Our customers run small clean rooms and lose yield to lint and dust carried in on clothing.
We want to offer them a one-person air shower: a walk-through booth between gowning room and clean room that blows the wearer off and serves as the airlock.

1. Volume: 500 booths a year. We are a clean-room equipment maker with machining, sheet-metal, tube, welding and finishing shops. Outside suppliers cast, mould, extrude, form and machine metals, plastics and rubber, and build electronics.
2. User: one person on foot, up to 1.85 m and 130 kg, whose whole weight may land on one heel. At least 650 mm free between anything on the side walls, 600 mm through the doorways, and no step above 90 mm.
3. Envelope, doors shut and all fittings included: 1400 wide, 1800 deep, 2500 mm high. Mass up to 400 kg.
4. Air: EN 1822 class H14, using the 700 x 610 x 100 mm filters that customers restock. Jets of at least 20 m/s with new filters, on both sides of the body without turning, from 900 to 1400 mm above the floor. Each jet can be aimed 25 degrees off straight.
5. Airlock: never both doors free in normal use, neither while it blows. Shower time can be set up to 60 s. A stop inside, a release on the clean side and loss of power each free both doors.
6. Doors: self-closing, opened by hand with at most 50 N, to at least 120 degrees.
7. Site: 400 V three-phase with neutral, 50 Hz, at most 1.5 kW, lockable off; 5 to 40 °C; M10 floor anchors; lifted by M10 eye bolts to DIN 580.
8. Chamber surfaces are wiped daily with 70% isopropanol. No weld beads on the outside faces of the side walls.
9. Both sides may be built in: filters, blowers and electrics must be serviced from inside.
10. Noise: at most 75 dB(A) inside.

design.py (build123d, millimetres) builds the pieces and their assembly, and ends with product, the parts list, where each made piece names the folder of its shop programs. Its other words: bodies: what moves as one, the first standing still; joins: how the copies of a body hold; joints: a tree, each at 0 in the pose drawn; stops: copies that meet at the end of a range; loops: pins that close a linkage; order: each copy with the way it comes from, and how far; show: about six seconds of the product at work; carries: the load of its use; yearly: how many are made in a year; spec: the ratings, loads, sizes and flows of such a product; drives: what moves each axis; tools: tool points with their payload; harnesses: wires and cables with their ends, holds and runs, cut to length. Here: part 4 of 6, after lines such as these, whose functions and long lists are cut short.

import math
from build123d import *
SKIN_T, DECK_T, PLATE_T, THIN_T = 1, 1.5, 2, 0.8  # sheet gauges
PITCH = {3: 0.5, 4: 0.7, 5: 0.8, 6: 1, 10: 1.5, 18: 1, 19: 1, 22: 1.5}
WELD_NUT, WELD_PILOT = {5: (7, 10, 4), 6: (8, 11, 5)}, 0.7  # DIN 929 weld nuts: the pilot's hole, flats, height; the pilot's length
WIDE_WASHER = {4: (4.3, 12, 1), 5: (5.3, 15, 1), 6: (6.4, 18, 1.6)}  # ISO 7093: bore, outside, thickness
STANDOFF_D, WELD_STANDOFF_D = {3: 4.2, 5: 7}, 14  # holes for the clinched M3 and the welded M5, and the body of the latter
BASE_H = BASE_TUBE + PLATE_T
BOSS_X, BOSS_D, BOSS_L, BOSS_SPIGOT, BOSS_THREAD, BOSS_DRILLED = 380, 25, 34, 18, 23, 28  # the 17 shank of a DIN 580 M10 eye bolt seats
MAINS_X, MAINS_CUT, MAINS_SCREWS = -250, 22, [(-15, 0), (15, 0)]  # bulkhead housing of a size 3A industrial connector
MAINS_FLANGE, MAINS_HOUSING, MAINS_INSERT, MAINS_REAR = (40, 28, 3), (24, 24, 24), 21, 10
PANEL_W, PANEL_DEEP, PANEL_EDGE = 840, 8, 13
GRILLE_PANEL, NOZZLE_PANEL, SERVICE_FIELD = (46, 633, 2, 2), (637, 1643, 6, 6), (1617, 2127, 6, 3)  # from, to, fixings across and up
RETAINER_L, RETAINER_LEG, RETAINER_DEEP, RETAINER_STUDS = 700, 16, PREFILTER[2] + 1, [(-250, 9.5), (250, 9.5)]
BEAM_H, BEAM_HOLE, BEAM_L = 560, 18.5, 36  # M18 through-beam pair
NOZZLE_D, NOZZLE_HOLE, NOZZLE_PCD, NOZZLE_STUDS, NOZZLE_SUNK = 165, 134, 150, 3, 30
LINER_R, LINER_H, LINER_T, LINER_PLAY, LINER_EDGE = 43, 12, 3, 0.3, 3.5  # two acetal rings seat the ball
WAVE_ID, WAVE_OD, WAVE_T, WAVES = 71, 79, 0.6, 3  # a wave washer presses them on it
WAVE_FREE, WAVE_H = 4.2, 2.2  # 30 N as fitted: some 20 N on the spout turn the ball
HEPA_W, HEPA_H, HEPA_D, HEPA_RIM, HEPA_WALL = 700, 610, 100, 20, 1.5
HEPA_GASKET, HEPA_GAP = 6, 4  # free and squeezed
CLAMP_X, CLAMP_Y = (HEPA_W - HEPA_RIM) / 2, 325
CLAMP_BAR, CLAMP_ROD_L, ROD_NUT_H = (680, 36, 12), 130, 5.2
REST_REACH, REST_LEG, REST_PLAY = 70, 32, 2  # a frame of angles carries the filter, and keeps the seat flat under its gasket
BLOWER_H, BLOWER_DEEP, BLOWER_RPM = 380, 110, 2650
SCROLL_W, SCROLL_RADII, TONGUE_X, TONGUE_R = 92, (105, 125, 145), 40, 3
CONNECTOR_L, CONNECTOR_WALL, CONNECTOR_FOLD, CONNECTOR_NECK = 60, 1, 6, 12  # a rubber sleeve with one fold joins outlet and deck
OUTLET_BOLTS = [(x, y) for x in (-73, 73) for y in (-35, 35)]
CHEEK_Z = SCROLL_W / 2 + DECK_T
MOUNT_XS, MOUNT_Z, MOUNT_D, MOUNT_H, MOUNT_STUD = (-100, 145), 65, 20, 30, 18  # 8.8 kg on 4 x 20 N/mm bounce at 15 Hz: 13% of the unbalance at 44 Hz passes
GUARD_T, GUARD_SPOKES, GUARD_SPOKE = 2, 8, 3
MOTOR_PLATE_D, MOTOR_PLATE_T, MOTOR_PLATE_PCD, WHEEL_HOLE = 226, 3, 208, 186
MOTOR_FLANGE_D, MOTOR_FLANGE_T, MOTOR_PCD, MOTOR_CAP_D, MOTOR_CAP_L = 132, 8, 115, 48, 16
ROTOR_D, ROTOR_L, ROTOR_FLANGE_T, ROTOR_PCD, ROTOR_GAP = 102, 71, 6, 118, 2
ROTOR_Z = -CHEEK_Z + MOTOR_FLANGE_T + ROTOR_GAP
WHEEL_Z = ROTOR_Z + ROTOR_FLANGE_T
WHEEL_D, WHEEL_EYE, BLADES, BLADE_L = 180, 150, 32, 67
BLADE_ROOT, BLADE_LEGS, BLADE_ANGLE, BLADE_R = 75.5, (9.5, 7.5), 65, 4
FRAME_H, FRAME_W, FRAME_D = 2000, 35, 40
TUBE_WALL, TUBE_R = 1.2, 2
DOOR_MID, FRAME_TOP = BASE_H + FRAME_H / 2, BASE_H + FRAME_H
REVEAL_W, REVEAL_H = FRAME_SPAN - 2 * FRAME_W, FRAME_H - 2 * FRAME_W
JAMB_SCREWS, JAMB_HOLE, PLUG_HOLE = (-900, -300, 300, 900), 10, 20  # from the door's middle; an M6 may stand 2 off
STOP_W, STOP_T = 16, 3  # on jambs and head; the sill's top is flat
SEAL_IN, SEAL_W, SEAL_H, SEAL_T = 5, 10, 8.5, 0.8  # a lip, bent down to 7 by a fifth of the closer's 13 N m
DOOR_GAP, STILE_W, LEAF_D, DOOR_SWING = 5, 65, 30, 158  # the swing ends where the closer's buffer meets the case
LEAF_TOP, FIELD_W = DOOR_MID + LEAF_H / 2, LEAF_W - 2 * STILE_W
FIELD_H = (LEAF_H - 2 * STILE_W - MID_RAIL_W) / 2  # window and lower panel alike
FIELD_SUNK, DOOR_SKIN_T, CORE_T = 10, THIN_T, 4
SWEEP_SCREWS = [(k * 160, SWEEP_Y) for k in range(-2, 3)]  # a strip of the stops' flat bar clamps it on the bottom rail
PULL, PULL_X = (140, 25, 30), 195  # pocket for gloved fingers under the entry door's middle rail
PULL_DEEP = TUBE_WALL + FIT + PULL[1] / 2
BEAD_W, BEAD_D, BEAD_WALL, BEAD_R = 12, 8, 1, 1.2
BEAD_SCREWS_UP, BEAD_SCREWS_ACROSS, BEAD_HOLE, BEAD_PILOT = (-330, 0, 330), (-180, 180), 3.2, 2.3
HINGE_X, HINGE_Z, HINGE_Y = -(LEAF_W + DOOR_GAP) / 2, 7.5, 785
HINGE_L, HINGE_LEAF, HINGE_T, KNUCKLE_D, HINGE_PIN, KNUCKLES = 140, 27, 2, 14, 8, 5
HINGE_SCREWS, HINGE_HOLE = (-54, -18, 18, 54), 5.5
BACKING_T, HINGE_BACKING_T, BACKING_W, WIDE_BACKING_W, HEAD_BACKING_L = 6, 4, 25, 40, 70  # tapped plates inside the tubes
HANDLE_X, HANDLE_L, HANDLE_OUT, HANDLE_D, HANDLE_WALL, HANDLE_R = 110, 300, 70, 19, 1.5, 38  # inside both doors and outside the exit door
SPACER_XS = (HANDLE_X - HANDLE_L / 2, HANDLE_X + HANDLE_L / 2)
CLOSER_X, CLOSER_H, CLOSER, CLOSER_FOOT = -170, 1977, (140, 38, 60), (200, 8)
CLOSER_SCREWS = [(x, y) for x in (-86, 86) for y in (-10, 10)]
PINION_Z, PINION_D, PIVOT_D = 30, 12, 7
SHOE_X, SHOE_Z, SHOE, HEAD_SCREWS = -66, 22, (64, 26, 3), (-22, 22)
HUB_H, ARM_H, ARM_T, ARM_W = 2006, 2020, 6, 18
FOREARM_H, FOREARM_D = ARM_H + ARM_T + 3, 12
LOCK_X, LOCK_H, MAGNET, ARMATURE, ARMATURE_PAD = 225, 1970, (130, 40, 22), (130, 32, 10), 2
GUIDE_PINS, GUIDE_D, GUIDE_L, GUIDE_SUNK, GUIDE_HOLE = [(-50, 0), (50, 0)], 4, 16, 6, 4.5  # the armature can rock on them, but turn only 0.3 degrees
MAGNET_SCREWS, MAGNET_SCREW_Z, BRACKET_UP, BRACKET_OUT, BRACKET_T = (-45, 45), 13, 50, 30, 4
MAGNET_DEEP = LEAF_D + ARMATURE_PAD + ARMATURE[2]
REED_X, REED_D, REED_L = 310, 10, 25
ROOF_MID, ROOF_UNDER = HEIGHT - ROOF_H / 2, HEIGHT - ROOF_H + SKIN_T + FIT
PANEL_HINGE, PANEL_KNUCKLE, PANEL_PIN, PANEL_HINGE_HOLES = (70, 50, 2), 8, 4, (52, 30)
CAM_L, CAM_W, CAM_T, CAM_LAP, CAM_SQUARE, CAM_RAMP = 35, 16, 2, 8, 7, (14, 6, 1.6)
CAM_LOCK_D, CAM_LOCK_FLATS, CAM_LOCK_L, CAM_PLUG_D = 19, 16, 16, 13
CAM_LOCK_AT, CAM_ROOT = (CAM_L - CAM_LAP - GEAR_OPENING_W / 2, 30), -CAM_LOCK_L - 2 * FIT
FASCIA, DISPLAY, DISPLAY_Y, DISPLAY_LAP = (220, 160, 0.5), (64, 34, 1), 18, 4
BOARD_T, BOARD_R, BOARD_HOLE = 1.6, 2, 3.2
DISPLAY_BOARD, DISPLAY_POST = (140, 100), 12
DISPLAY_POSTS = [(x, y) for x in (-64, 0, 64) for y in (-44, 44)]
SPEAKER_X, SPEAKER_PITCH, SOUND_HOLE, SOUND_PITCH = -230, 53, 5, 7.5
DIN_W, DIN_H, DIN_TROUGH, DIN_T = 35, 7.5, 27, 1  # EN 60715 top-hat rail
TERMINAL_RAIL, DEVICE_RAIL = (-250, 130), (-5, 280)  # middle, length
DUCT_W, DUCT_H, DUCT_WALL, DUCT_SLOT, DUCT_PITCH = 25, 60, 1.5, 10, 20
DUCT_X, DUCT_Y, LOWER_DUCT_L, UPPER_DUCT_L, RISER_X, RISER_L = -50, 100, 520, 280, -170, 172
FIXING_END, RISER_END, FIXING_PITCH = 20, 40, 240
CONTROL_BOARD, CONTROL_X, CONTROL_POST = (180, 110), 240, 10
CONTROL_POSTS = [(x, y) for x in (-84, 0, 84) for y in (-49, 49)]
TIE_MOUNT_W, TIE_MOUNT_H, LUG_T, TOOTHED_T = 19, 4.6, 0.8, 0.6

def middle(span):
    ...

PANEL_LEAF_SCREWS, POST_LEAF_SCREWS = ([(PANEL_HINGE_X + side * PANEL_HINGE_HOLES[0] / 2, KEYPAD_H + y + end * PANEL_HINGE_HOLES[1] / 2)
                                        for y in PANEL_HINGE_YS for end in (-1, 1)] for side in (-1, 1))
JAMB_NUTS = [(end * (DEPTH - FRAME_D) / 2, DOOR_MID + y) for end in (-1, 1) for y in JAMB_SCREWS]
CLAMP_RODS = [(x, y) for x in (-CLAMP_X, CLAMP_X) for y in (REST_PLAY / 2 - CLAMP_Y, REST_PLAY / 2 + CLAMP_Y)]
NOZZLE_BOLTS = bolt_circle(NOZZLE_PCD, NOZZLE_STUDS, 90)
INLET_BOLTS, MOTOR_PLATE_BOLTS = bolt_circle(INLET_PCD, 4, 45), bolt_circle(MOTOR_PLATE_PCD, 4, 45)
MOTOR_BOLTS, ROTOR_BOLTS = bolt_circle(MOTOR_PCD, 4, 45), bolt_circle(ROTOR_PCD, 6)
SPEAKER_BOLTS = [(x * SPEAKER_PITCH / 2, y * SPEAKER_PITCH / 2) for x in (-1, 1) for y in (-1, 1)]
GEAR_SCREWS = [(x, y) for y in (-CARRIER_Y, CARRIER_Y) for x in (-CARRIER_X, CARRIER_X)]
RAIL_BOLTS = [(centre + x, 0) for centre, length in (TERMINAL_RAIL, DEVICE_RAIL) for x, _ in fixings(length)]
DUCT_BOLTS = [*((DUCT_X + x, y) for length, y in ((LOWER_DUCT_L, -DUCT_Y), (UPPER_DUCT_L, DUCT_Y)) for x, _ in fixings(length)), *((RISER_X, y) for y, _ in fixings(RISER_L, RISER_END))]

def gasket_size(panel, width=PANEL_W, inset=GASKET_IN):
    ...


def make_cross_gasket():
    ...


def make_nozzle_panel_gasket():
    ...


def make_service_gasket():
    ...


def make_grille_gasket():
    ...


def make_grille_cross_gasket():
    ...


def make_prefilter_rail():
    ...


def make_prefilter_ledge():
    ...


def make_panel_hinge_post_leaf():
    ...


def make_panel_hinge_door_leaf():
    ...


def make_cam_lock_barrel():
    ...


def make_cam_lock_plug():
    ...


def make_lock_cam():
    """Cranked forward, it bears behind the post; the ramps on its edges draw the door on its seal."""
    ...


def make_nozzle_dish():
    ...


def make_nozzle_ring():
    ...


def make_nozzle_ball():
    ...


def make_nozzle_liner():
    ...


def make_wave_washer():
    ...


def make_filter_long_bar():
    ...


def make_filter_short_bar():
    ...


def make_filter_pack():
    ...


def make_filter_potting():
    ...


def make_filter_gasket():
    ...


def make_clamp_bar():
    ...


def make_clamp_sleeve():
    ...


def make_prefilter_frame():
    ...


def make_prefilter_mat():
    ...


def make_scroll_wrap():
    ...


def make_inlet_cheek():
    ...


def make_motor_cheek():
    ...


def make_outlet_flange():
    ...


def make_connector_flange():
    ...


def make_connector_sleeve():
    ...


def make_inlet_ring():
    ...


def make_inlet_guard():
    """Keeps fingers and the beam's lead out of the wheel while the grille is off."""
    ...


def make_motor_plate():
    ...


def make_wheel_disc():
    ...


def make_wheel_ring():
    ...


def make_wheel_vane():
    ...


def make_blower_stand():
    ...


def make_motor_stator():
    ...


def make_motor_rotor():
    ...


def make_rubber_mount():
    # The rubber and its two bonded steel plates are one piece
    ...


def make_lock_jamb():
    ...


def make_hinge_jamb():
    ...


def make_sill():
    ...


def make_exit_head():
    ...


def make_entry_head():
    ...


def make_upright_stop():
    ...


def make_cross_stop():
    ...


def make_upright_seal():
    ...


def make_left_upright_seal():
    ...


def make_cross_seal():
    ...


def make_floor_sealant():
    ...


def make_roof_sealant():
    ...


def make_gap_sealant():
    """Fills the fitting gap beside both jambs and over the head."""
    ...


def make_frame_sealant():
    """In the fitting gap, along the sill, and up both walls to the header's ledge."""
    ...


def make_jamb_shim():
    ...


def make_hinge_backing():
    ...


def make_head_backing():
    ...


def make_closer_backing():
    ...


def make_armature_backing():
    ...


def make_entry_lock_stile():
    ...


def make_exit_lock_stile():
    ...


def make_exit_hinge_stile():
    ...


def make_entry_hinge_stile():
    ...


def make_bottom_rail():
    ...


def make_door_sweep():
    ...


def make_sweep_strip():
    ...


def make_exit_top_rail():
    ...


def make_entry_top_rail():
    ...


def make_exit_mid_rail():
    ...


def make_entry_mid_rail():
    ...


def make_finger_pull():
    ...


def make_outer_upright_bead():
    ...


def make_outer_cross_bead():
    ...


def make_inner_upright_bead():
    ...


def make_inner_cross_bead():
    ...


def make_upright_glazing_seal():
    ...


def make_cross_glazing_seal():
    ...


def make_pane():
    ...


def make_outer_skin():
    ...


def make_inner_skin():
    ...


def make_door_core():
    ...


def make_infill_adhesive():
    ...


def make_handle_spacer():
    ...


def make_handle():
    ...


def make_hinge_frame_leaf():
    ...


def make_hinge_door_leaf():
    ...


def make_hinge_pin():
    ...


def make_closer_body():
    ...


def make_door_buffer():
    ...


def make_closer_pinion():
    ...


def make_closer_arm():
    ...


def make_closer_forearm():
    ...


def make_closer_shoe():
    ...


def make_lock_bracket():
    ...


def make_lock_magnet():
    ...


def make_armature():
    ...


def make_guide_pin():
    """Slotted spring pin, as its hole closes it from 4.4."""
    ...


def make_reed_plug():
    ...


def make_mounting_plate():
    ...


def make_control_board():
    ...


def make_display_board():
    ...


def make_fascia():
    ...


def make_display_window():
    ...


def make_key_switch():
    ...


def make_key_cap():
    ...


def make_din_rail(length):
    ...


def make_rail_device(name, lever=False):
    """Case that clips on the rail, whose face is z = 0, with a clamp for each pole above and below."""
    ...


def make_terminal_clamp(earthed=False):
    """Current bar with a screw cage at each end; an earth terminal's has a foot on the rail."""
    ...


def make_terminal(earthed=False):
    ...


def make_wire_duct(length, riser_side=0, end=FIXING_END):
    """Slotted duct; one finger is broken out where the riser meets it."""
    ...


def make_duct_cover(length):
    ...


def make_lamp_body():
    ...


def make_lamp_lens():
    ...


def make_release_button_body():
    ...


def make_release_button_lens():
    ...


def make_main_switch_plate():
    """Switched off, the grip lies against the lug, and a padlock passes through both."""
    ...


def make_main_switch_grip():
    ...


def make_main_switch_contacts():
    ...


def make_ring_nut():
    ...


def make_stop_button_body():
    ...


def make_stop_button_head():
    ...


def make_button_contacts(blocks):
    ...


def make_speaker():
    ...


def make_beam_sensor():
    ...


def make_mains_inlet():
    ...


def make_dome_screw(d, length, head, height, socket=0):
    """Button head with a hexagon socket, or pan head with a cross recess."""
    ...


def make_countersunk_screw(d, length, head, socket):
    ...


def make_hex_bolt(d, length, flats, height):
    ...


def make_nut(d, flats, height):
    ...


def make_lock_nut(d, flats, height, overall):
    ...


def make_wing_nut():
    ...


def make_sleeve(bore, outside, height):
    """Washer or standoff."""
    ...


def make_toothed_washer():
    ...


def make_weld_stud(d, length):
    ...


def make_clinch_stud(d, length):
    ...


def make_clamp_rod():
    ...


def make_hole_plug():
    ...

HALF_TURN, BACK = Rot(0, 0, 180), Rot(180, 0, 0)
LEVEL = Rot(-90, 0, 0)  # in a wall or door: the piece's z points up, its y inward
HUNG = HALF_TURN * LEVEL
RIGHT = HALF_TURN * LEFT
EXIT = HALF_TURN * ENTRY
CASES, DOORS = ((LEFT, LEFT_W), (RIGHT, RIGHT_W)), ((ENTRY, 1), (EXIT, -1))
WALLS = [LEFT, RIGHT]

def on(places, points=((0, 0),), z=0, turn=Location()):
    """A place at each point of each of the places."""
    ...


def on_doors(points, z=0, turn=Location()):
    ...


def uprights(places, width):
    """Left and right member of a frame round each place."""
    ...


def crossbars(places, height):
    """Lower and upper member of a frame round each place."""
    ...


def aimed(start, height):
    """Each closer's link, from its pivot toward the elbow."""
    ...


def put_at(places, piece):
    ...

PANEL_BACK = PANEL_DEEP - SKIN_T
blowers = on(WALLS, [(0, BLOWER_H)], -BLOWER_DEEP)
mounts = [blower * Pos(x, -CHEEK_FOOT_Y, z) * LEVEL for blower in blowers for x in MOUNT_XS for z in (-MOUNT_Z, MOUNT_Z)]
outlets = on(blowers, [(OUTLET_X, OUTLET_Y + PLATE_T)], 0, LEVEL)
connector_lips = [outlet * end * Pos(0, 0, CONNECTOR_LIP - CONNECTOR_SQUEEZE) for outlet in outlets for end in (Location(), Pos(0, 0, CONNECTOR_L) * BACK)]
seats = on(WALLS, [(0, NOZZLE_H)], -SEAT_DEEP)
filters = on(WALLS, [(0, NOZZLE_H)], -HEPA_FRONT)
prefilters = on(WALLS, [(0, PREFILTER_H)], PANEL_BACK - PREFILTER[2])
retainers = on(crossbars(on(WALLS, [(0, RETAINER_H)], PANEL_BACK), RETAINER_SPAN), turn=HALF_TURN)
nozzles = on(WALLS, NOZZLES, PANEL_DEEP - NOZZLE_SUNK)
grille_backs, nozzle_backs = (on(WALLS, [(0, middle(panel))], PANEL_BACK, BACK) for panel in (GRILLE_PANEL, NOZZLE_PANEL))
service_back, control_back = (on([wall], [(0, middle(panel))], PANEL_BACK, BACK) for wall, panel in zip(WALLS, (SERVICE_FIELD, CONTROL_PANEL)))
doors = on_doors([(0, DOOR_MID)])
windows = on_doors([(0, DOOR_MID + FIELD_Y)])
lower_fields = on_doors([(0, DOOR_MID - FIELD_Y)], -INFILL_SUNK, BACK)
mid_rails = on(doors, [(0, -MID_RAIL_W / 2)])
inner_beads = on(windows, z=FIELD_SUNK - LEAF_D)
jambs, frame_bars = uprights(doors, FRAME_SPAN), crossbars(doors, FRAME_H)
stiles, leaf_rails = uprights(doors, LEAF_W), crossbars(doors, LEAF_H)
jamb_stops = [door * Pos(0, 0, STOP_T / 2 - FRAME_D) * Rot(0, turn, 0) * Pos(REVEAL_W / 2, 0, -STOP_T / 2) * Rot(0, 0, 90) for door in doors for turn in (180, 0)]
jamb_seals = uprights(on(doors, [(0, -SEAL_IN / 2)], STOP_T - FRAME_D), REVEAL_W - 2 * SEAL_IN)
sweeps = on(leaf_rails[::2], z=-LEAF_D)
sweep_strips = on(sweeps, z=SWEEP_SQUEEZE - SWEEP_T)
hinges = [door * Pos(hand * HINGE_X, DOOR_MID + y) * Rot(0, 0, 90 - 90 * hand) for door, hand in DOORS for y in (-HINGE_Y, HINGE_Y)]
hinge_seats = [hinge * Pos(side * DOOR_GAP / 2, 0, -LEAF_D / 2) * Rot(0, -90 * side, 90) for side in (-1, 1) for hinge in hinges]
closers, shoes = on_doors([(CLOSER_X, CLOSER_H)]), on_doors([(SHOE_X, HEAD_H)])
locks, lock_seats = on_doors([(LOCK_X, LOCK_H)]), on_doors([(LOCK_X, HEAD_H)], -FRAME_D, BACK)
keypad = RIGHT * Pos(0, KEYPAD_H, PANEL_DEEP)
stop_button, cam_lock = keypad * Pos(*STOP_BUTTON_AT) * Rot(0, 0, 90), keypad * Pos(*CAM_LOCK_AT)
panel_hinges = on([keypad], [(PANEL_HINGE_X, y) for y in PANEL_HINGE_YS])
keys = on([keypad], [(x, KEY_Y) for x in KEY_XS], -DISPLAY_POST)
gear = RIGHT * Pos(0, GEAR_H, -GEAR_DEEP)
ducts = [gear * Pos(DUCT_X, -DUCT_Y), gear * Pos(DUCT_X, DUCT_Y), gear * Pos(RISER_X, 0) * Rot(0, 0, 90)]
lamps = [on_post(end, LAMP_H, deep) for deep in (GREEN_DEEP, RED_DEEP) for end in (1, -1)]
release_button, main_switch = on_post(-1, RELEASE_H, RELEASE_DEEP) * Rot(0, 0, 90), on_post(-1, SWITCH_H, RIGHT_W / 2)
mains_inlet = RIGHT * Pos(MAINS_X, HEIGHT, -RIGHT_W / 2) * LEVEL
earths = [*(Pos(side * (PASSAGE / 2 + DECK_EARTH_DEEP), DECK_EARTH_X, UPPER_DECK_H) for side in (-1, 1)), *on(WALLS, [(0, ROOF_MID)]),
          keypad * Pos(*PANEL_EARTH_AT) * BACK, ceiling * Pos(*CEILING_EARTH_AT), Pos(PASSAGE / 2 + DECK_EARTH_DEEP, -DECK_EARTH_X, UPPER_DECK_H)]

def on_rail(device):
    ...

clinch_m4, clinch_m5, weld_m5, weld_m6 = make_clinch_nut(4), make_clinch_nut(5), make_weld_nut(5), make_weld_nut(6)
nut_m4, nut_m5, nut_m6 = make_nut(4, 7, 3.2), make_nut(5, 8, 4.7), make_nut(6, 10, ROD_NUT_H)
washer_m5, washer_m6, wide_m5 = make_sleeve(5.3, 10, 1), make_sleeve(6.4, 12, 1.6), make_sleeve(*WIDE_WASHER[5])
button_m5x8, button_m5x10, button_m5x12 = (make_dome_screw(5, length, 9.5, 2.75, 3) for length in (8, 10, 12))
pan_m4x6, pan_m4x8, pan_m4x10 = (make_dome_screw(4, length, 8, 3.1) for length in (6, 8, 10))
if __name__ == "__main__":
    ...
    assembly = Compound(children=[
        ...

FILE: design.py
        *put_at(panel_hinges, make_panel_hinge_post_leaf()),  # Panel hinge post leaf
        *put_at(panel_hinges, make_panel_hinge_door_leaf()),  # Panel hinge door leaf
        *put_at(on([RIGHT], PANEL_LEAF_SCREWS + POST_LEAF_SCREWS, PANEL_DEEP + PANEL_HINGE[2]), button_m5x10),  # Panel hinge screw
        *put_at(on([RIGHT], PANEL_LEAF_SCREWS, PANEL_BACK, BACK), nut_m5),  # Panel hinge nut
        cam_lock * make_cam_lock_barrel(),  # Cam lock barrel-1
        cam_lock * make_cam_lock_plug(),  # Cam lock plug-1
        cam_lock * make_lock_cam(),  # Lock cam-1
        cam_lock * Pos(0, 0, CAM_ROOT - CAM_T) * BACK * make_sleeve(*WIDE_WASHER[4]),  # Cam washer-1
        cam_lock * Pos(0, 0, CAM_ROOT - CAM_T - WIDE_WASHER[4][2]) * BACK * pan_m4x6,  # Cam screw-1
        cam_lock * Pos(0, 0, -SKIN_T) * BACK * make_nut(CAM_LOCK_D, 22, 3),  # Cam lock nut-1
        *put_at(crossbars(nozzle_backs, gasket_size(NOZZLE_PANEL)[1]) + crossbars(service_back, gasket_size(SERVICE_FIELD)[1]), make_cross_gasket()),  # Cross gasket
        *put_at(uprights(service_back, gasket_size(SERVICE_FIELD)[0]), make_service_gasket()),  # Service gasket
        *put_at(crossbars(grille_backs, gasket_size(GRILLE_PANEL)[1]), make_grille_cross_gasket()),  # Grille cross gasket
        *put_at(uprights(grille_backs, gasket_size(GRILLE_PANEL)[0]), make_grille_gasket()),  # Grille gasket
        *put_at(uprights(nozzle_backs, gasket_size(NOZZLE_PANEL)[0]), make_nozzle_panel_gasket()),  # Nozzle panel gasket
        *put_at(retainers[::2], make_prefilter_ledge()),  # Prefilter ledge
        *put_at(retainers[1::2], make_prefilter_rail()),  # Prefilter rail
        *put_at(on(retainers, RETAINER_STUDS, SKIN_T, BACK), make_clinch_stud(4, 8)),  # Grille stud
        *put_at(on(retainers, RETAINER_STUDS, -SKIN_T, BACK), nut_m4),  # Grille nut
        *put_at(prefilters, make_prefilter_frame()),  # Prefilter frame
        *put_at(prefilters, make_prefilter_mat()),  # Prefilter mat

        *put_at(nozzles, make_nozzle_dish()),  # Nozzle dish
        *put_at(nozzles, make_nozzle_ball()),  # Nozzle ball
        *put_at(nozzles, make_nozzle_ring()),  # Nozzle ring
        *put_at(nozzles + on(nozzles, turn=BACK), make_nozzle_liner()),  # Nozzle liner
        *put_at(on(nozzles, z=-LINER_H - WAVE_H), make_wave_washer()),  # Wave washer
        *put_at(on(nozzles, NOZZLE_BOLTS, NOZZLE_SUNK, BACK), make_weld_stud(4, 8)),  # Nozzle stud
        *put_at(on(nozzles, NOZZLE_BOLTS, NOZZLE_SUNK - SKIN_T - THIN_T, BACK), nut_m4),  # Nozzle nut

        *put_at(crossbars(filters, HEPA_H), make_filter_long_bar()),  # Filter long bar
        *put_at(uprights(filters, HEPA_W), make_filter_short_bar()),  # Filter short bar
        *put_at(on(filters, z=-HEPA_D / 2), make_filter_pack()),  # Filter pack
        *put_at(crossbars(on(filters, z=-HEPA_D / 2), 0), make_filter_potting()),  # Filter potting
        *put_at(on(filters, z=-HEPA_D - HEPA_GASKET), make_filter_gasket()),  # Filter gasket
        *put_at(on(filters, [(x, REST_PLAY / 2) for x in (-CLAMP_X, CLAMP_X)]), make_clamp_bar()),  # Clamp bar
        *put_at(on(seats, CLAMP_RODS, -DECK_T, BACK), weld_m6),  # Seat nut
        *put_at(on(seats, CLAMP_RODS, CLAMP_ROD_L - DECK_T - WELD_NUT[6][2] - 1), make_clamp_rod()),  # Clamp rod
        *put_at(on(seats, CLAMP_RODS, DECK_T), nut_m6),  # Rod lock nut
        *put_at(on(seats, CLAMP_RODS, DECK_T + ROD_NUT_H), make_clamp_sleeve()),  # Clamp sleeve
        *put_at(on(filters, CLAMP_RODS, DECK_T), make_wing_nut()),  # Wing nut

        *put_at(on(WALLS, [(middle(MOUNT_XS), BASE_H + DECK_T)], -BLOWER_DEEP, LEVEL), make_blower_stand()),  # Blower stand
        *put_at(on(mounts, z=-MOUNT_H - PLATE_T, turn=BACK), make_lock_nut(6, 10, 5.2, 7)),  # Stand nut
        *put_at(on(mounts, z=-MOUNT_H), make_rubber_mount()),  # Rubber mount
        *put_at(on(mounts, z=DECK_T), make_sleeve(6.4, 10, 1)),  # Mount washer
        *put_at(on(mounts, z=DECK_T + 1), make_hex_bolt(6, 8, 10, 4)),  # Mount bolt
        *put_at(blowers, make_scroll_wrap()),  # Scroll wrap
        *put_at(on(blowers, z=SCROLL_W / 2), make_inlet_cheek()),  # Inlet cheek
        *put_at(on(blowers, z=-SCROLL_W / 2), make_motor_cheek()),  # Motor cheek
        *put_at(on(outlets, z=-PLATE_T), make_outlet_flange()),  # Outlet flange
        *put_at(on(outlets, OUTLET_BOLTS, -PLATE_T, BACK), weld_m5),  # Outlet nut
        *put_at(on(outlets, OUTLET_BOLTS, CONNECTOR_L + SKIN_T), weld_m5),  # Deck nut
        *put_at(outlets, make_connector_sleeve()),  # Connector sleeve
        *put_at(connector_lips, make_connector_flange()),  # Connector flange
        *put_at(on(connector_lips, OUTLET_BOLTS, PLATE_T), make_hex_bolt(5, 12, 8, 3.5)),  # Connector bolt
        *put_at(on(blowers, z=CHEEK_Z), make_inlet_ring()),  # Inlet ring

        *put_at(on(blowers, z=CHEEK_Z + THIN_T), make_inlet_guard()),  # Inlet guard
        *put_at(on(blowers, INLET_BOLTS, SCROLL_W / 2, BACK), clinch_m4),  # Inlet nut
        *put_at(on(blowers, INLET_BOLTS, CHEEK_Z + THIN_T + GUARD_T), pan_m4x8),  # Inlet screw
        *put_at(on(blowers, z=-CHEEK_Z - MOTOR_PLATE_T), make_motor_plate()),  # Motor plate
        *put_at(on(blowers, MOTOR_PLATE_BOLTS, -CHEEK_Z, BACK), make_weld_stud(5, 12)),  # Motor plate stud
        *put_at(on(blowers, MOTOR_PLATE_BOLTS, -CHEEK_Z - MOTOR_PLATE_T, BACK), washer_m5),  # Motor plate washer
        *put_at(on(blowers, MOTOR_PLATE_BOLTS, -CHEEK_Z - MOTOR_PLATE_T - 1, BACK), make_lock_nut(5, 8, 4.7, 6.2)),  # Motor plate nut
        *put_at(on(blowers, z=-CHEEK_Z), make_motor_stator()),  # Motor stator
        *put_at(on(blowers, MOTOR_BOLTS, -CHEEK_Z - MOTOR_PLATE_T, BACK), make_hex_bolt(6, 10, 10, 4)),  # Motor bolt
        *put_at(on(blowers, z=ROTOR_Z), make_motor_rotor()),  # Motor rotor
        *put_at(on(blowers, z=WHEEL_Z), make_wheel_disc()),  # Wheel disc
        *put_at(on(blowers, z=WHEEL_Z + SKIN_T + BLADE_L), make_wheel_ring()),  # Wheel ring
        *put_at([hub * turn for hub in on(blowers, z=WHEEL_Z + SKIN_T) for turn in PolarLocations(BLADE_ROOT, BLADES)], make_wheel_vane()),  # Wheel vane
        *put_at(on(blowers, ROTOR_BOLTS, WHEEL_Z + SKIN_T), pan_m4x6),  # Wheel screw

        *put_at([jambs[0], jambs[3]], make_hinge_jamb()),  # Hinge jamb
        *put_at([jambs[1], jambs[2]], make_lock_jamb()),  # Lock jamb
        *put_at(frame_bars[::2], make_sill()),  # Sill
        frame_bars[1] * make_entry_head(),  # Entry head-1
        frame_bars[3] * make_exit_head(),  # Exit head-1
        *put_at(jamb_stops, make_upright_stop()),  # Upright stop
        *put_at(crossbars(on(doors, z=-FRAME_D), REVEAL_H)[1::2], make_cross_stop()),  # Cross stop
        *put_at(jamb_seals[::2], make_left_upright_seal()),  # Left upright seal
        *put_at(jamb_seals[1::2], make_upright_seal()),  # Upright seal
        *put_at(crossbars(on(doors, z=STOP_T - FRAME_D), REVEAL_H - 2 * SEAL_IN)[1::2], make_cross_seal()),  # Cross seal
        *put_at(on(WALLS, JAMB_NUTS, 0, Rot(0, 0, -90)), make_jamb_shim()),  # Jamb shim
        *put_at(on(jambs, [(x, TUBE_WALL) for x in JAMB_SCREWS], -FRAME_D / 2, LEVEL), make_sleeve(*WIDE_WASHER[6])),  # Jamb washer
        *put_at(on(jambs, [(x, TUBE_WALL + WIDE_WASHER[6][2]) for x in JAMB_SCREWS], -FRAME_D / 2, LEVEL), make_dome_screw(6, 16, 10.5, 3.3, 4)),  # Jamb screw
        *put_at(on(jambs, [(x, FRAME_W) for x in JAMB_SCREWS], -FRAME_D / 2, LEVEL), make_hole_plug()),  # Hole plug
        *put_at(on_doors([(0, BASE_H)], -FRAME_D, HALF_TURN * BACK), make_frame_sealant()),  # Frame sealant
        *put_at(on_doors([(0, BASE_H)], -SKIN_T), make_gap_sealant()),  # Gap sealant
        *put_at(on(WALLS, [(0, BASE_H)]), make_floor_sealant()),  # Floor sealant
        *put_at(on(WALLS, [(0, ROOF_UNDER)], turn=HALF_TURN), make_roof_sealant()),  # Roof sealant

        stiles[0] * make_entry_hinge_stile(),  # Entry hinge stile-1
        stiles[1] * make_entry_lock_stile(),  # Entry lock stile-1
        stiles[2] * make_exit_lock_stile(),  # Exit lock stile-1
        stiles[3] * make_exit_hinge_stile(),  # Exit hinge stile-1
        leaf_rails[1] * make_entry_top_rail(),  # Entry top rail-1
        leaf_rails[3] * make_exit_top_rail(),  # Exit top rail-1
        *put_at(leaf_rails[::2], make_bottom_rail()),  # Bottom rail
        *put_at(sweeps, make_door_sweep()),  # Door sweep
        *put_at(sweep_strips, make_sweep_strip()),  # Sweep strip
        *put_at(on(sweep_strips, SWEEP_SCREWS, -STOP_T, BACK), make_dome_screw(2.9, 9.5, 5.5, 2.4)),  # Sweep screw
        mid_rails[0] * make_entry_mid_rail(),  # Entry mid rail-1
        mid_rails[1] * make_exit_mid_rail(),  # Exit mid rail-1
        mid_rails[0] * Pos(PULL_X, PULL[2], -PULL_DEEP) * HUNG * make_finger_pull(),  # Finger pull-1
        *put_at(uprights(on(windows, z=BEAD_D - FIELD_SUNK), FIELD_W), make_outer_upright_bead()),  # Outer upright bead
        *put_at(crossbars(on(windows, z=BEAD_D - FIELD_SUNK), FIELD_H), make_outer_cross_bead()),  # Outer cross bead
        *put_at(uprights(inner_beads, FIELD_W), make_inner_upright_bead()),  # Inner upright bead
        *put_at(crossbars(inner_beads, FIELD_H), make_inner_cross_bead()),  # Inner cross bead
        *put_at(on(uprights(inner_beads, FIELD_W), [(x, BEAD_W) for x in BEAD_SCREWS_UP], -BEAD_D / 2, LEVEL)
                + on(crossbars(inner_beads, FIELD_H), [(x, BEAD_W) for x in BEAD_SCREWS_ACROSS], -BEAD_D / 2, LEVEL), make_dome_screw(2.9, 19, 5.5, 2.4)),  # Bead screw
        *put_at(uprights(on(windows, z=-LEAF_D / 2), FIELD_W), make_upright_glazing_seal()),  # Upright glazing seal
        *put_at(crossbars(on(windows, z=-LEAF_D / 2), FIELD_H), make_cross_glazing_seal()),  # Cross glazing seal
        *put_at(on(windows, z=-LEAF_D / 2), make_pane()),  # Pane
        *put_at(lower_fields, make_outer_skin()),  # Outer skin
        *put_at(on(lower_fields, z=DOOR_SKIN_T), make_door_core()),  # Door core
        *put_at(on(lower_fields, z=DOOR_SKIN_T + CORE_T), make_inner_skin()),  # Inner skin
        *put_at(lower_fields, make_infill_adhesive()),  # Infill adhesive
        *put_at(on_doors([(x, DOOR_MID) for x in SPACER_XS], -LEAF_D), make_handle_spacer()),  # Handle spacer
        *put_at([*on_doors([(HANDLE_X, DOOR_MID)], -LEAF_D, BACK), EXIT * Pos(-HANDLE_X, DOOR_MID)], make_handle()),  # Handle

        *put_at(hinges, make_hinge_frame_leaf()),  # Hinge frame leaf
        *put_at(hinges, make_hinge_door_leaf()),  # Hinge door leaf
        *put_at(on_doors([(HINGE_X, DOOR_MID + y + HINGE_L / 2) for y in (-HINGE_Y, HINGE_Y)], HINGE_Z, LEVEL), make_hinge_pin()),  # Hinge pin
        *put_at(on(hinge_seats, z=-TUBE_WALL), make_hinge_backing()),  # Hinge backing
        *put_at(on(hinge_seats, [(x, 0) for x in HINGE_SCREWS], HINGE_T), make_countersunk_screw(4, 10, 9, 2.5)),  # Hinge screw
        *put_at(closers, make_closer_body()),  # Closer body
        *put_at([closer * Rot(0, 0, 90 - 90 * hand) for closer, (_, hand) in zip(closers, DOORS)], make_door_buffer()),  # Door buffer
        *put_at(aimed((CLOSER_X, PINION_Z), CLOSER_H), make_closer_pinion()),  # Closer pinion
        *put_at(aimed((CLOSER_X, PINION_Z), HUB_H), make_closer_arm()),  # Closer arm
        *put_at(aimed((SHOE_X, SHOE_Z), FOREARM_H), make_closer_forearm()),  # Closer forearm
        *put_at(shoes, make_closer_shoe()),  # Closer shoe
        *put_at(on(closers, z=-TUBE_WALL), make_closer_backing()),  # Closer backing
        *put_at(on(closers, CLOSER_SCREWS, CLOSER_FOOT[1]), make_dome_screw(5, 16, 9.5, 2.75, 3)),  # Closer screw
        *put_at(on(shoes + lock_seats, z=-TUBE_WALL), make_head_backing()),  # Head backing
        *put_at(on(shoes, [(x, 0) for x in HEAD_SCREWS], SHOE[2]) + on(lock_seats, [(x, 0) for x in HEAD_SCREWS], BRACKET_T), button_m5x12),  # Head screw
        *put_at(on(locks, [(0, MAGNET[1] / 2)], -FRAME_D, LEVEL), make_lock_bracket()),  # Lock bracket
        *put_at(on(locks, z=-MAGNET_DEEP), make_lock_magnet()),  # Lock magnet
        *put_at(on(locks, [(x, MAGNET[1] / 2 + BRACKET_T) for x in MAGNET_SCREWS], -MAGNET_DEEP - MAGNET_SCREW_Z, LEVEL), pan_m4x10),  # Magnet screw
        *put_at(on(locks, z=-MAGNET_DEEP, turn=BACK), make_armature()),  # Armature
        *put_at(on(locks, GUIDE_PINS, -LEAF_D - ARMATURE_PAD - GUIDE_SUNK), make_guide_pin()),  # Guide pin
        *put_at(on(locks, z=-LEAF_D, turn=BACK), make_sleeve(6.4, 24, ARMATURE_PAD)),  # Armature pad
        *put_at(on(locks, z=-MAGNET_DEEP, turn=BACK), make_countersunk_screw(6, 20, 13.4, 4)),  # Armature screw
        *put_at(on(locks, z=TUBE_WALL - LEAF_D, turn=BACK), make_armature_backing()),  # Armature backing
        *put_at(on_doors([(REED_X, FRAME_TOP - FRAME_W)], -LEAF_D / 2, HUNG), make_reed_plug()),  # Reed switch
        *put_at(on_doors([(REED_X, LEAF_TOP)], -LEAF_D / 2, LEVEL), make_reed_plug()),  # Reed magnet

        *put_at(on([gear], GEAR_SCREWS), button_m5x8),  # Carrier screw
        gear * Pos(0, 0, -DECK_T) * make_mounting_plate(),  # Mounting plate-1
        *put_at(on([gear], RAIL_BOLTS + DUCT_BOLTS, -DECK_T, BACK), clinch_m4),  # Plate nut
        *put_at(on([gear], RAIL_BOLTS, DIN_T) + on([gear], DUCT_BOLTS, DUCT_WALL), pan_m4x8),  # Plate screw
        gear * Pos(TERMINAL_RAIL[0], 0) * make_din_rail(TERMINAL_RAIL[1]),  # Short din rail-1
        gear * Pos(DEVICE_RAIL[0], 0) * make_din_rail(DEVICE_RAIL[1]),  # Din rail-1
        *put_at(on_rail("End stop"), make_rail_device("End stop")),  # End stop
        *put_at(on_rail("Terminal"), make_terminal()),  # Terminal
        *put_at(on_rail("Terminal"), make_terminal_clamp()),  # Terminal clamp
        *put_at(on_rail("Earth terminal"), make_terminal(earthed=True)),  # Earth terminal
        *put_at(on_rail("Earth terminal"), make_terminal_clamp(earthed=True)),  # Earth terminal clamp
        *put_at(on_rail("Main breaker"), make_rail_device("Main breaker", lever=True)),  # Main breaker
        *put_at(on_rail("Contactor"), make_rail_device("Contactor")),  # Contactor
        *put_at(on_rail("Motor breaker"), make_rail_device("Motor breaker", lever=True)),  # Motor breaker
        *put_at(on_rail("Control breaker"), make_rail_device("Control breaker", lever=True)),  # Control breaker
        *put_at(on_rail("Power supply"), make_rail_device("Power supply")),  # Power supply
        ducts[0] * make_wire_duct(LOWER_DUCT_L, 1),  # Lower duct-1
        ducts[1] * make_wire_duct(UPPER_DUCT_L, -1),  # Upper duct-1
        ducts[2] * make_wire_duct(RISER_L, end=RISER_END),  # Riser duct-1
        ducts[0] * Pos(0, 0, DUCT_H) * make_duct_cover(LOWER_DUCT_L),  # Lower duct cover-1
        ducts[1] * Pos(0, 0, DUCT_H) * make_duct_cover(UPPER_DUCT_L),  # Upper duct cover-1
        ducts[2] * Pos(0, 0, DUCT_H) * make_duct_cover(RISER_L),  # Riser duct cover-1
        gear * Pos(CONTROL_X, 0, CONTROL_POST - DECK_T) * make_control_board(),  # Control board-1
        *put_at(on([gear * Pos(CONTROL_X, 0)], CONTROL_POSTS, -DECK_T), make_sleeve(3, STANDOFF_D[3], CONTROL_POST)),  # Control standoff
        keypad * Pos(0, 0, -DISPLAY_POST - BOARD_T) * make_display_board(),  # Display board-1
        *put_at(on([keypad], DISPLAY_POSTS, 0, BACK), make_sleeve(3, STANDOFF_D[3], DISPLAY_POST)),  # Display standoff
        *put_at(on([gear * Pos(CONTROL_X, 0)], CONTROL_POSTS, CONTROL_POST - DECK_T + BOARD_T)
                + on([keypad], DISPLAY_POSTS, -DISPLAY_POST - BOARD_T, BACK), make_dome_screw(3, 6, 5.6, 2.4)),  # Board screw
        keypad * make_fascia(),  # Fascia-1
        keypad * Pos(0, DISPLAY_Y, -DISPLAY[2]) * make_display_window(),  # Display window-1
        *put_at(keys, make_key_switch()),  # Key switch
        *put_at(keys, make_key_cap()),  # Key cap
        stop_button * make_stop_button_body(),  # Stop button body-1
        stop_button * make_stop_button_head(),  # Stop button head-1
        stop_button * make_button_contacts(2),  # Stop button contacts-1
        keypad * Pos(SPEAKER_X, 0, -SKIN_T) * make_speaker(),  # Speaker-1
        *put_at(on([keypad * Pos(SPEAKER_X, 0)], SPEAKER_BOLTS, 0, BACK), make_clinch_stud(3, 8)),  # Speaker stud
        *put_at(on([keypad * Pos(SPEAKER_X, 0)], SPEAKER_BOLTS, -SKIN_T - 2, BACK), make_nut(3, 5.5, 2.4)),  # Speaker nut
        *put_at(lamps, make_lamp_body()),  # Lamp body
        *put_at(lamps[:2], make_lamp_lens()),  # Green lens
        *put_at(lamps[2:], make_lamp_lens()),  # Red lens
        release_button * make_release_button_body(),  # Release button body-1
        release_button * make_release_button_lens(),  # Release button lens-1
        release_button * make_button_contacts(1),  # Release button contacts-1
        main_switch * make_main_switch_plate(),  # Main switch plate-1
        main_switch * make_main_switch_grip(),  # Main switch grip-1
        main_switch * make_main_switch_contacts(),  # Main switch contacts-1
        *put_at(on([*lamps, release_button, main_switch, stop_button], z=-SKIN_T, turn=BACK), make_ring_nut()),  # Ring nut
        *put_at(on(WALLS, [(0, BEAM_H)], PANEL_DEEP), make_beam_sensor()),  # Beam sensor
        *put_at(on(WALLS, [(0, BEAM_H)], PANEL_BACK, BACK), make_nut(18, 24, 4)),  # Sensor nut
        mains_inlet * make_mains_inlet(),  # Mains inlet-1
        *put_at(on([mains_inlet], MAINS_SCREWS, MAINS_FLANGE[2]), make_dome_screw(3, 8, 5.6, 2.4)),  # Lid screw
        *put_at(on([mains_inlet], MAINS_SCREWS, -SKIN_T, BACK), make_nut(3, 5.5, 2.4)),  # Lid nut
        *put_at(earths, make_clinch_stud(5, 12)),  # Earth stud
        *put_at(on(earths, z=SKIN_T), make_toothed_washer()),  # Earth washer
        *put_at(on(earths, z=SKIN_T + TOOTHED_T + LUG_T), nut_m5),  # Earth nut
    ])


# The product

STAINLESS = {"material": "stainless steel 304", "finish": "stainless steel"}
MIRROR = {"material": "stainless steel 304", "finish": "polished stainless steel"}
PLATED = {"material": "steel DC01", "finish": "zinc steel"}
HARDENED = {"material": "stainless steel 420", "finish": "stainless steel"}  # clinch parts of the 400 series, hard enough for 304 sheet
EPDM = {"material": "rubber EPDM", "finish": "black rubber"}
SILICONE = {"material": "silicone", "finish": "light grey rubber"}
SPONGE = {"material": "foam", "finish": "black rubber"}  # closed-cell EPDM sponge, 20 to 30 kPa as squeezed
SWITCHGEAR = {"material": "PA6-GF30 V0", "finish": "light grey plastic"}
CONTACT_BRASS = {"material": "brass C260", "finish": "brass"}
SILVER = {"material": "aluminium A380", "finish": "aluminium"}
UP, DOWN = (0, 0, 1), (0, 0, -1)


def made(names, look, **more):
    return {name: {"folder": name.lower().replace(" ", "_"), **look, **more} for name in names.split(", ")}


def bought(names, kind, look=STAINLESS, **more):
    return {name: {"bought": kind, **look, **more} for name in names.split(", ")}


def plastic(colour, material="PA6"):
    return {"material": material, "finish": f"{colour} plastic"}


def threads(d, start, end, points=((0, 0),), male=False):
    return [{"male": male, "d": d, "pitch": PITCH[d], "from": [x, y, start], "to": [x, y, end]} for x, y in points]


def copies(piece, k=0, each=1):
    """Names of the k-th set of so many copies."""
    return [f"{piece}-{k * each + i + 1}" for i in range(each)]


def one(piece, k=0):
    return f"{piece}-{k + 1}"


def in_wall(piece, points, k):
    """Names of the copies at the k-th wall's points."""
    return [one(piece, k * len(points[0]) + i) for i in range(len(points[k]))]


def join(parts, other, how):
    return [[part, other, how] for part in ([parts] if isinstance(parts, str) else parts)]


def put(parts, way=None, travel=100):
    step = {"put": [parts] if isinstance(parts, str) else parts}
    return {**step, "from": way, "travel": travel} if way else step


def lead(parts, *moves):
    """A step whose way in has several legs, each a way and a length."""
    return {**put(parts), "path": [[v * length for v in way] for way, length in moves]}


def poured(part):
    return {**put(part), "in_place": "poured"}


def group(name, steps, way=None, travel=100):
    return [{"group": name, "steps": steps}, put(f"@{name}", way, travel)]


def by_door(name, steps, out, travel, clear=DOWN):
    """A group that is carried in through a door frame, clear of its head or sill."""
    return [{"group": name, "steps": steps}, lead(f"@{name}", (out, travel), (clear, 200))]


def point(place, x=0, y=0, z=0):
    return [round(v, 3) for v in (place * Pos(x, y, z)).position]


def direction(place, x=0, y=0, z=0):
    return [round(v, 3) for v in (place * Pos(x, y, z)).position - place.position]


pieces = {
    **made("Floor pan, Base rail, Cross tube, Anchor sleeve", STAINLESS),
    **made("Outer wall, Left entry post, Left exit post, Right entry post, Right exit post", STAINLESS),
    **made("Left foot, Right foot, Left blower deck, Right blower deck, Left upper deck, Right upper deck, Left lid, Right lid", STAINLESS),
    **made("Kick rail, Middle rail, Upper rail, Plenum floor, Filter seat, Filter rest, Filter guide, Wall stiffener, Plate carrier, Conduit, Blower stand", STAINLESS),
    **made("Left head rail, Right head rail, Left lifting bridge, Right lifting bridge, Post backing, Plenum rib, Panel rib, Panel angle", STAINLESS),
    **made("Lifting boss", STAINLESS, threads=threads(10, 0, BOSS_THREAD)),
    **made("Roof shell, Roof side, Roof stiffener, Entry header liner, Exit header liner, Ceiling tray", STAINLESS),
    **made("Grille panel, Left nozzle panel, Right nozzle panel, Control panel, Prefilter rail, Prefilter ledge, Clamp bar, Clamp sleeve, Nozzle ring", STAINLESS),
    **made("Nozzle dish, Nozzle ball", MIRROR),
    **made("Nozzle liner", plastic("black", "acetal (POM)")),
    **made("Cross gasket, Nozzle panel gasket, Service gasket, Grille gasket, Grille cross gasket, Control upright seal, Control cross seal", EPDM),
    **made("Upright seal, Left upright seal, Cross seal, Door sweep, Upright glazing seal, Cross glazing seal", EPDM),
    **made("Filter long bar, Filter short bar", {"material": "aluminium 6063-T6", "finish": "aluminium"}),
    **made("Filter potting", plastic("white", "cast polyurethane")),
    **made("Filter gasket", SPONGE),
    **made("Scroll wrap, Inlet cheek, Motor cheek, Outlet flange, Inlet ring, Inlet guard, Motor plate, Wheel disc, Wheel ring, Wheel vane", PLATED),
    **made("Hinge jamb, Lock jamb, Sill, Entry head, Exit head, Upright stop, Cross stop, Lock bracket", STAINLESS),
    **made("Entry hinge stile, Entry lock stile, Exit hinge stile, Exit lock stile, Entry top rail, Exit top rail, Bottom rail", STAINLESS),
    **made("Entry mid rail, Exit mid rail, Finger pull, Handle spacer, Sweep strip", STAINLESS),
    **made("Outer upright bead, Outer cross bead, Inner upright bead, Inner cross bead, Outer skin, Inner skin, Handle", STAINLESS),
    **made("Hinge backing", STAINLESS, threads=threads(4, 0, -HINGE_BACKING_T, [(x, 0) for x in HINGE_SCREWS])),
    **made("Head backing", STAINLESS, threads=threads(5, 0, -BACKING_T, [(x, 0) for x in HEAD_SCREWS])),
    **made("Closer backing", STAINLESS, threads=threads(5, 0, -BACKING_T, CLOSER_SCREWS)),
    **made("Armature backing", STAINLESS, threads=threads(6, 0, -BACKING_T)),
    **made("Mounting plate", {"material": "galvanised steel DX51D", "finish": "zinc steel"}),
    **made("Control board, Display board", plastic("green", "FR4")),
    **made("Fascia", plastic("#3f8fc4", "PC")),
    **made("Display window", {"material": "PET", "finish": "clear"}),

    **bought("Filter pack", "HEPA H14 mini-pleat media pack 697 x 601 x 80", {"material": "glass fibre paper", "finish": "white paper"}, grams=2600),
    **bought("Prefilter frame", "G4 panel prefilter 738 x 420 x 15", {"material": "aluminium 6063-T6", "finish": "aluminium"}, grams=330),
    **bought("Prefilter mat", "G4 panel prefilter 738 x 420 x 15", {"material": "felt", "finish": "white felt"}, grams=90),
    **bought("Motor stator", "external rotor motor 102, 400 V 3-phase 550 W, 2650 rpm", SILVER, grams=2700, threads=threads(6, 0, MOTOR_FLANGE_T, MOTOR_BOLTS)),
    **bought("Motor rotor", "external rotor motor 102, 400 V 3-phase 550 W, 2650 rpm", {"material": "steel", "finish": "black paint"}, grams=1900,
             threads=threads(4, ROTOR_FLANGE_T, 0, ROTOR_BOLTS)),
    **bought("Rubber mount", "rubber buffer mount 20 x 30 M6, 40 Shore A, 20 N/mm, stud 18 mm and tapped hole", {"material": "rubber NR", "finish": "black rubber"}, grams=22,
             threads=threads(6, 0, -MOUNT_STUD, male=True) + threads(6, MOUNT_H, MOUNT_H - 6)),
    **bought("Connector sleeve", "flexible duct connector, EPDM with two flanges 164 x 136, 60 long", EPDM, grams=80),
    **bought("Connector flange", "flexible duct connector, EPDM with two flanges 164 x 136, 60 long", PLATED, grams=168),
    **bought("Wave washer", f"wave spring washer {WAVE_OD} x {WAVE_ID} x {WAVE_T}, free height {WAVE_FREE}, 30 N",
             {"material": "stainless spring steel 301", "finish": "stainless steel"}, grams=4.5, flexible=True),
    **bought("Pane", "toughened glass 580 x 826.5 x 5, edges ground", {"material": "glass", "finish": "clear"}, grams=6000),
    **bought("Door core", "aluminium honeycomb core 578 x 824.5 x 4", {"material": "aluminium 3003-H14", "finish": "aluminium"}, grams=110),
    **bought("Hinge frame leaf, Hinge door leaf", "stainless loose-pin butt hinge 140 x 69 x 2, 60 kg a pair", grams=115),
    **bought("Hinge pin", "stainless hinge pin 8 x 140, knurled under the head", grams=57),
    **bought("Panel hinge post leaf, Panel hinge door leaf", "stainless surface hinge 50 x 70 x 2", grams=36),
    **bought("Cam lock barrel", "cam lock 19 x 16, quarter turn, with 2 keys", {"material": "zinc die-cast", "finish": "chrome"}, grams=17.6,
             threads=threads(CAM_LOCK_D, 0, -CAM_LOCK_L, male=True)),
    **bought("Cam lock plug", "cam lock 19 x 16, quarter turn, with 2 keys", PLATED, grams=14, threads=threads(4, CAM_ROOT - CAM_T, CAM_ROOT - CAM_T + 7.5)),
    **bought("Lock cam", "cam 35 x 16 x 2 with ramped edges, offset 7, for a cam lock", PLATED, grams=11),
    **bought("Cam washer", "large or penny washer ISO7093 M4, 12 x 1, stainless", grams=0.8),
    **bought("Cam lock nut", "lock nut M19 x 1 of the cam lock", PLATED, grams=3.2, threads=threads(CAM_LOCK_D, 0, 3)),
    **bought("Door buffer", "self-adhesive rubber corner buffer 20 x 20 x 32, 5 thick", {"material": "rubber EPDM", "finish": "light grey rubber"}, grams=6),
    **bought("Closer body", "hydraulic door closer EN 1154 size 2 with backcheck, arm and shoe", SILVER, grams=750),
    **bought("Closer pinion, Closer shoe", "hydraulic door closer EN 1154 size 2 with backcheck, arm and shoe", PLATED, grams=80),
    **bought("Closer arm, Closer forearm", "hydraulic door closer EN 1154 size 2 with backcheck, arm and shoe", PLATED, grams=190),
    **bought("Lock magnet", "electromagnetic lock 600 N, 12 V 2 W, screw terminals", {"material": "steel", "finish": "aluminium"}, grams=560,
             threads=[{"male": False, "d": 4, "pitch": PITCH[4], "from": [x, MAGNET[1] / 2, -MAGNET_SCREW_Z], "to": [x, MAGNET[1] / 2 - 8, -MAGNET_SCREW_Z]} for x in MAGNET_SCREWS]),
    **bought("Armature", "armature plate 130 x 32 x 10 for a 600 N lock", PLATED, grams=320),
    **bought("Guide pin", "spring pin ISO 8752 4 x 16, zinc-plated", {"material": "spring steel", "finish": "zinc steel"}, grams=0.9),
    **bought("Armature pad", "rubber washer 6.4 x 24 x 2", EPDM, grams=1),
    **bought("Reed switch", "recessed reed contact 10 x 25, 12 V 0.5 A, screw terminals", plastic("white", "ABS"), grams=6),
    **bought("Reed magnet", "recessed switching magnet 10 x 25", plastic("white", "ABS"), grams=7),
    **bought("Din rail", f"top-hat rail EN 60715 35 x 7.5, {DEVICE_RAIL[1]} long", PLATED, grams=95),
    **bought("Short din rail", f"top-hat rail EN 60715 35 x 7.5, {TERMINAL_RAIL[1]} long", PLATED, grams=44),
    **bought("End stop", "rail end clamp 8", SWITCHGEAR, grams=9),
    **bought("Terminal", "screw terminal 5.2 for 35 rail, 2.5 mm2", SWITCHGEAR, grams=3),
    **bought("Terminal clamp", "screw terminal 5.2 for 35 rail, 2.5 mm2", CONTACT_BRASS, grams=5),
    **bought("Earth terminal", "rail earth terminal 2.5 mm2", plastic("#9fc131", "PA6-GF30 V0"), grams=3),
    **bought("Earth terminal clamp", "rail earth terminal 2.5 mm2", CONTACT_BRASS, grams=11),
    **bought("Main breaker", "circuit breaker 4-pole C10 400 V", SWITCHGEAR, grams=400),
    **bought("Control breaker", "circuit breaker 1-pole C2 230 V", SWITCHGEAR, grams=100),
    **bought("Contactor", "contactor 3-pole 9 A, coil 230 V AC", SWITCHGEAR, grams=230),
    **bought("Motor breaker", "motor protection breaker 3-pole 1 to 1.6 A 400 V", SWITCHGEAR, grams=260),
    **bought("Power supply", "rail power supply 230 V to 12 V 2 A 24 W", plastic("dark grey", "PC V0"), grams=120),
    **bought("Lower duct, Lower duct cover", f"slotted wiring duct {DUCT_W} x {DUCT_H} with cover, {LOWER_DUCT_L} long", plastic("grey", "PVC")),
    **bought("Upper duct, Upper duct cover", f"slotted wiring duct {DUCT_W} x {DUCT_H} with cover, {UPPER_DUCT_L} long", plastic("grey", "PVC")),
    **bought("Riser duct, Riser duct cover", f"slotted wiring duct {DUCT_W} x {DUCT_H} with cover, {RISER_L} long", plastic("grey", "PVC")),
    **bought("Key switch", "tact switch 12 x 12 with round cap, 12 V 50 mA", plastic("black"), grams=1),
    **bought("Key cap", "tact switch 12 x 12 with round cap, 12 V 50 mA", plastic("white", "ABS"), grams=0.5),
    **bought("Stop button body", "mushroom emergency stop 22, head 40, 2 NC 230 V 3 A", plastic("yellow"), grams=14, threads=threads(22, 0, -13, male=True)),
    **bought("Stop button head", "mushroom emergency stop 22, head 40, 2 NC 230 V 3 A", plastic("red"), grams=14),
    **bought("Stop button contacts", "mushroom emergency stop 22, head 40, 2 NC 230 V 3 A", plastic("grey"), grams=28),
    **bought("Release button body", "shrouded push button 22 mm, latching, 1 NC 3 A", plastic("green"), grams=24, threads=threads(22, 0, -13, male=True)),
    **bought("Release button lens", "shrouded push button 22 mm, latching, 1 NC 3 A", plastic("white", "PC"), grams=4),
    **bought("Release button contacts", "shrouded push button 22 mm, latching, 1 NC 3 A", plastic("grey"), grams=17),
    **bought("Main switch plate", "main switch 4-pole 400 V 20 A, padlockable, for a 22 mm hole", plastic("yellow"), grams=35, threads=threads(22, 0, -13, male=True)),
    **bought("Main switch grip", "main switch 4-pole 400 V 20 A, padlockable, for a 22 mm hole", plastic("red"), grams=18),
    **bought("Main switch contacts", "main switch 4-pole 400 V 20 A, padlockable, for a 22 mm hole", SWITCHGEAR, grams=130),
    **bought("Speaker", "voice speaker 66 square, 8 ohm, 3 W", {"material": "steel", "finish": "black paint"}, grams=138),
    **bought("Lamp body", "signal lamp 22 mm, LED, 12 V AC/DC, screw terminals", plastic("black"), grams=14, threads=threads(22, 0, -27, male=True)),
    **bought("Green lens", "signal lamp 22 mm, LED, 12 V AC/DC, screw terminals", plastic("#0f6a32", "PC"), grams=3.6),
    **bought("Red lens", "signal lamp 22 mm, LED, 12 V AC/DC, screw terminals", plastic("#a00f22", "PC"), grams=3.6),
    **bought("Ring nut", "ring nut M22 x 1.5", plastic("black"), grams=2, threads=threads(22, 0, 5)),
    **bought("Beam sensor", "infrared through-beam sensor M18 x 1, 12 V 0.3 W, with M8 socket", plastic("black", "ABS"), grams=25, threads=threads(18, 0, -BEAM_L, male=True)),
    **bought("Sensor nut", "sensor nut M18 x 1", plastic("black"), grams=1.5, threads=threads(18, 0, 4)),
    **bought("Ceiling light", "recessed LED panel 222 x 222 with driver and spring clips, 230 V 20 W", plastic("white", "PC V0"), grams=420),
    **bought("Mains inlet", "mains inlet, size 3A bulkhead connector, 4 pins and earth, 400 V 10 A, screw terminals", plastic("light grey", "PC V0"), grams=32),
    **bought("Way grommet", "rubber grommet for a 40 mm hole, 40 x 32, 2 mm panel", EPDM, grams=6),
    **bought("Lead grommet", "rubber membrane grommet for a 63 mm hole, pierced 3.5, 1 mm panel", EPDM, grams=22),
    **bought("Conduit bush", "rubber end bush for conduit 20, cable 6 to 8", EPDM, grams=3),
    **bought("Small conduit bush", "rubber end bush for conduit 20, cable 4 to 6", EPDM, grams=4),
    **bought("Snap bush", "open snap bushing for a 10 mm hole, nylon", plastic("black"), grams=0.4),
    **bought("Tie mount", "self-adhesive cable tie mount 19 x 19, nylon", plastic("white"), grams=1),
    **bought("Frame sealant", "neutral-cure silicone sealant, 61 ml", SILICONE, grams=63),
    **bought("Gap sealant", "neutral-cure silicone sealant, 38 ml", SILICONE, grams=40),

    **bought("Ceiling sealant", "neutral-cure silicone sealant, 14 ml", SILICONE, grams=15),
    **bought("Floor sealant", "neutral-cure silicone sealant, 4.1 ml", SILICONE, grams=4),
    **bought("Roof sealant", "neutral-cure silicone sealant, 3.8 ml", SILICONE, grams=4),
    **bought("Corner sealant", "neutral-cure silicone sealant, 1.9 ml", SILICONE, grams=2),
    **bought("Plenum sealant", "neutral-cure silicone sealant, 9.4 ml", SILICONE, grams=10),
    **bought("Left deck adhesive", "structural silicone adhesive, 54 ml", SILICONE, grams=62),
    **bought("Right deck adhesive", "structural silicone adhesive, 58 ml", SILICONE, grams=67),
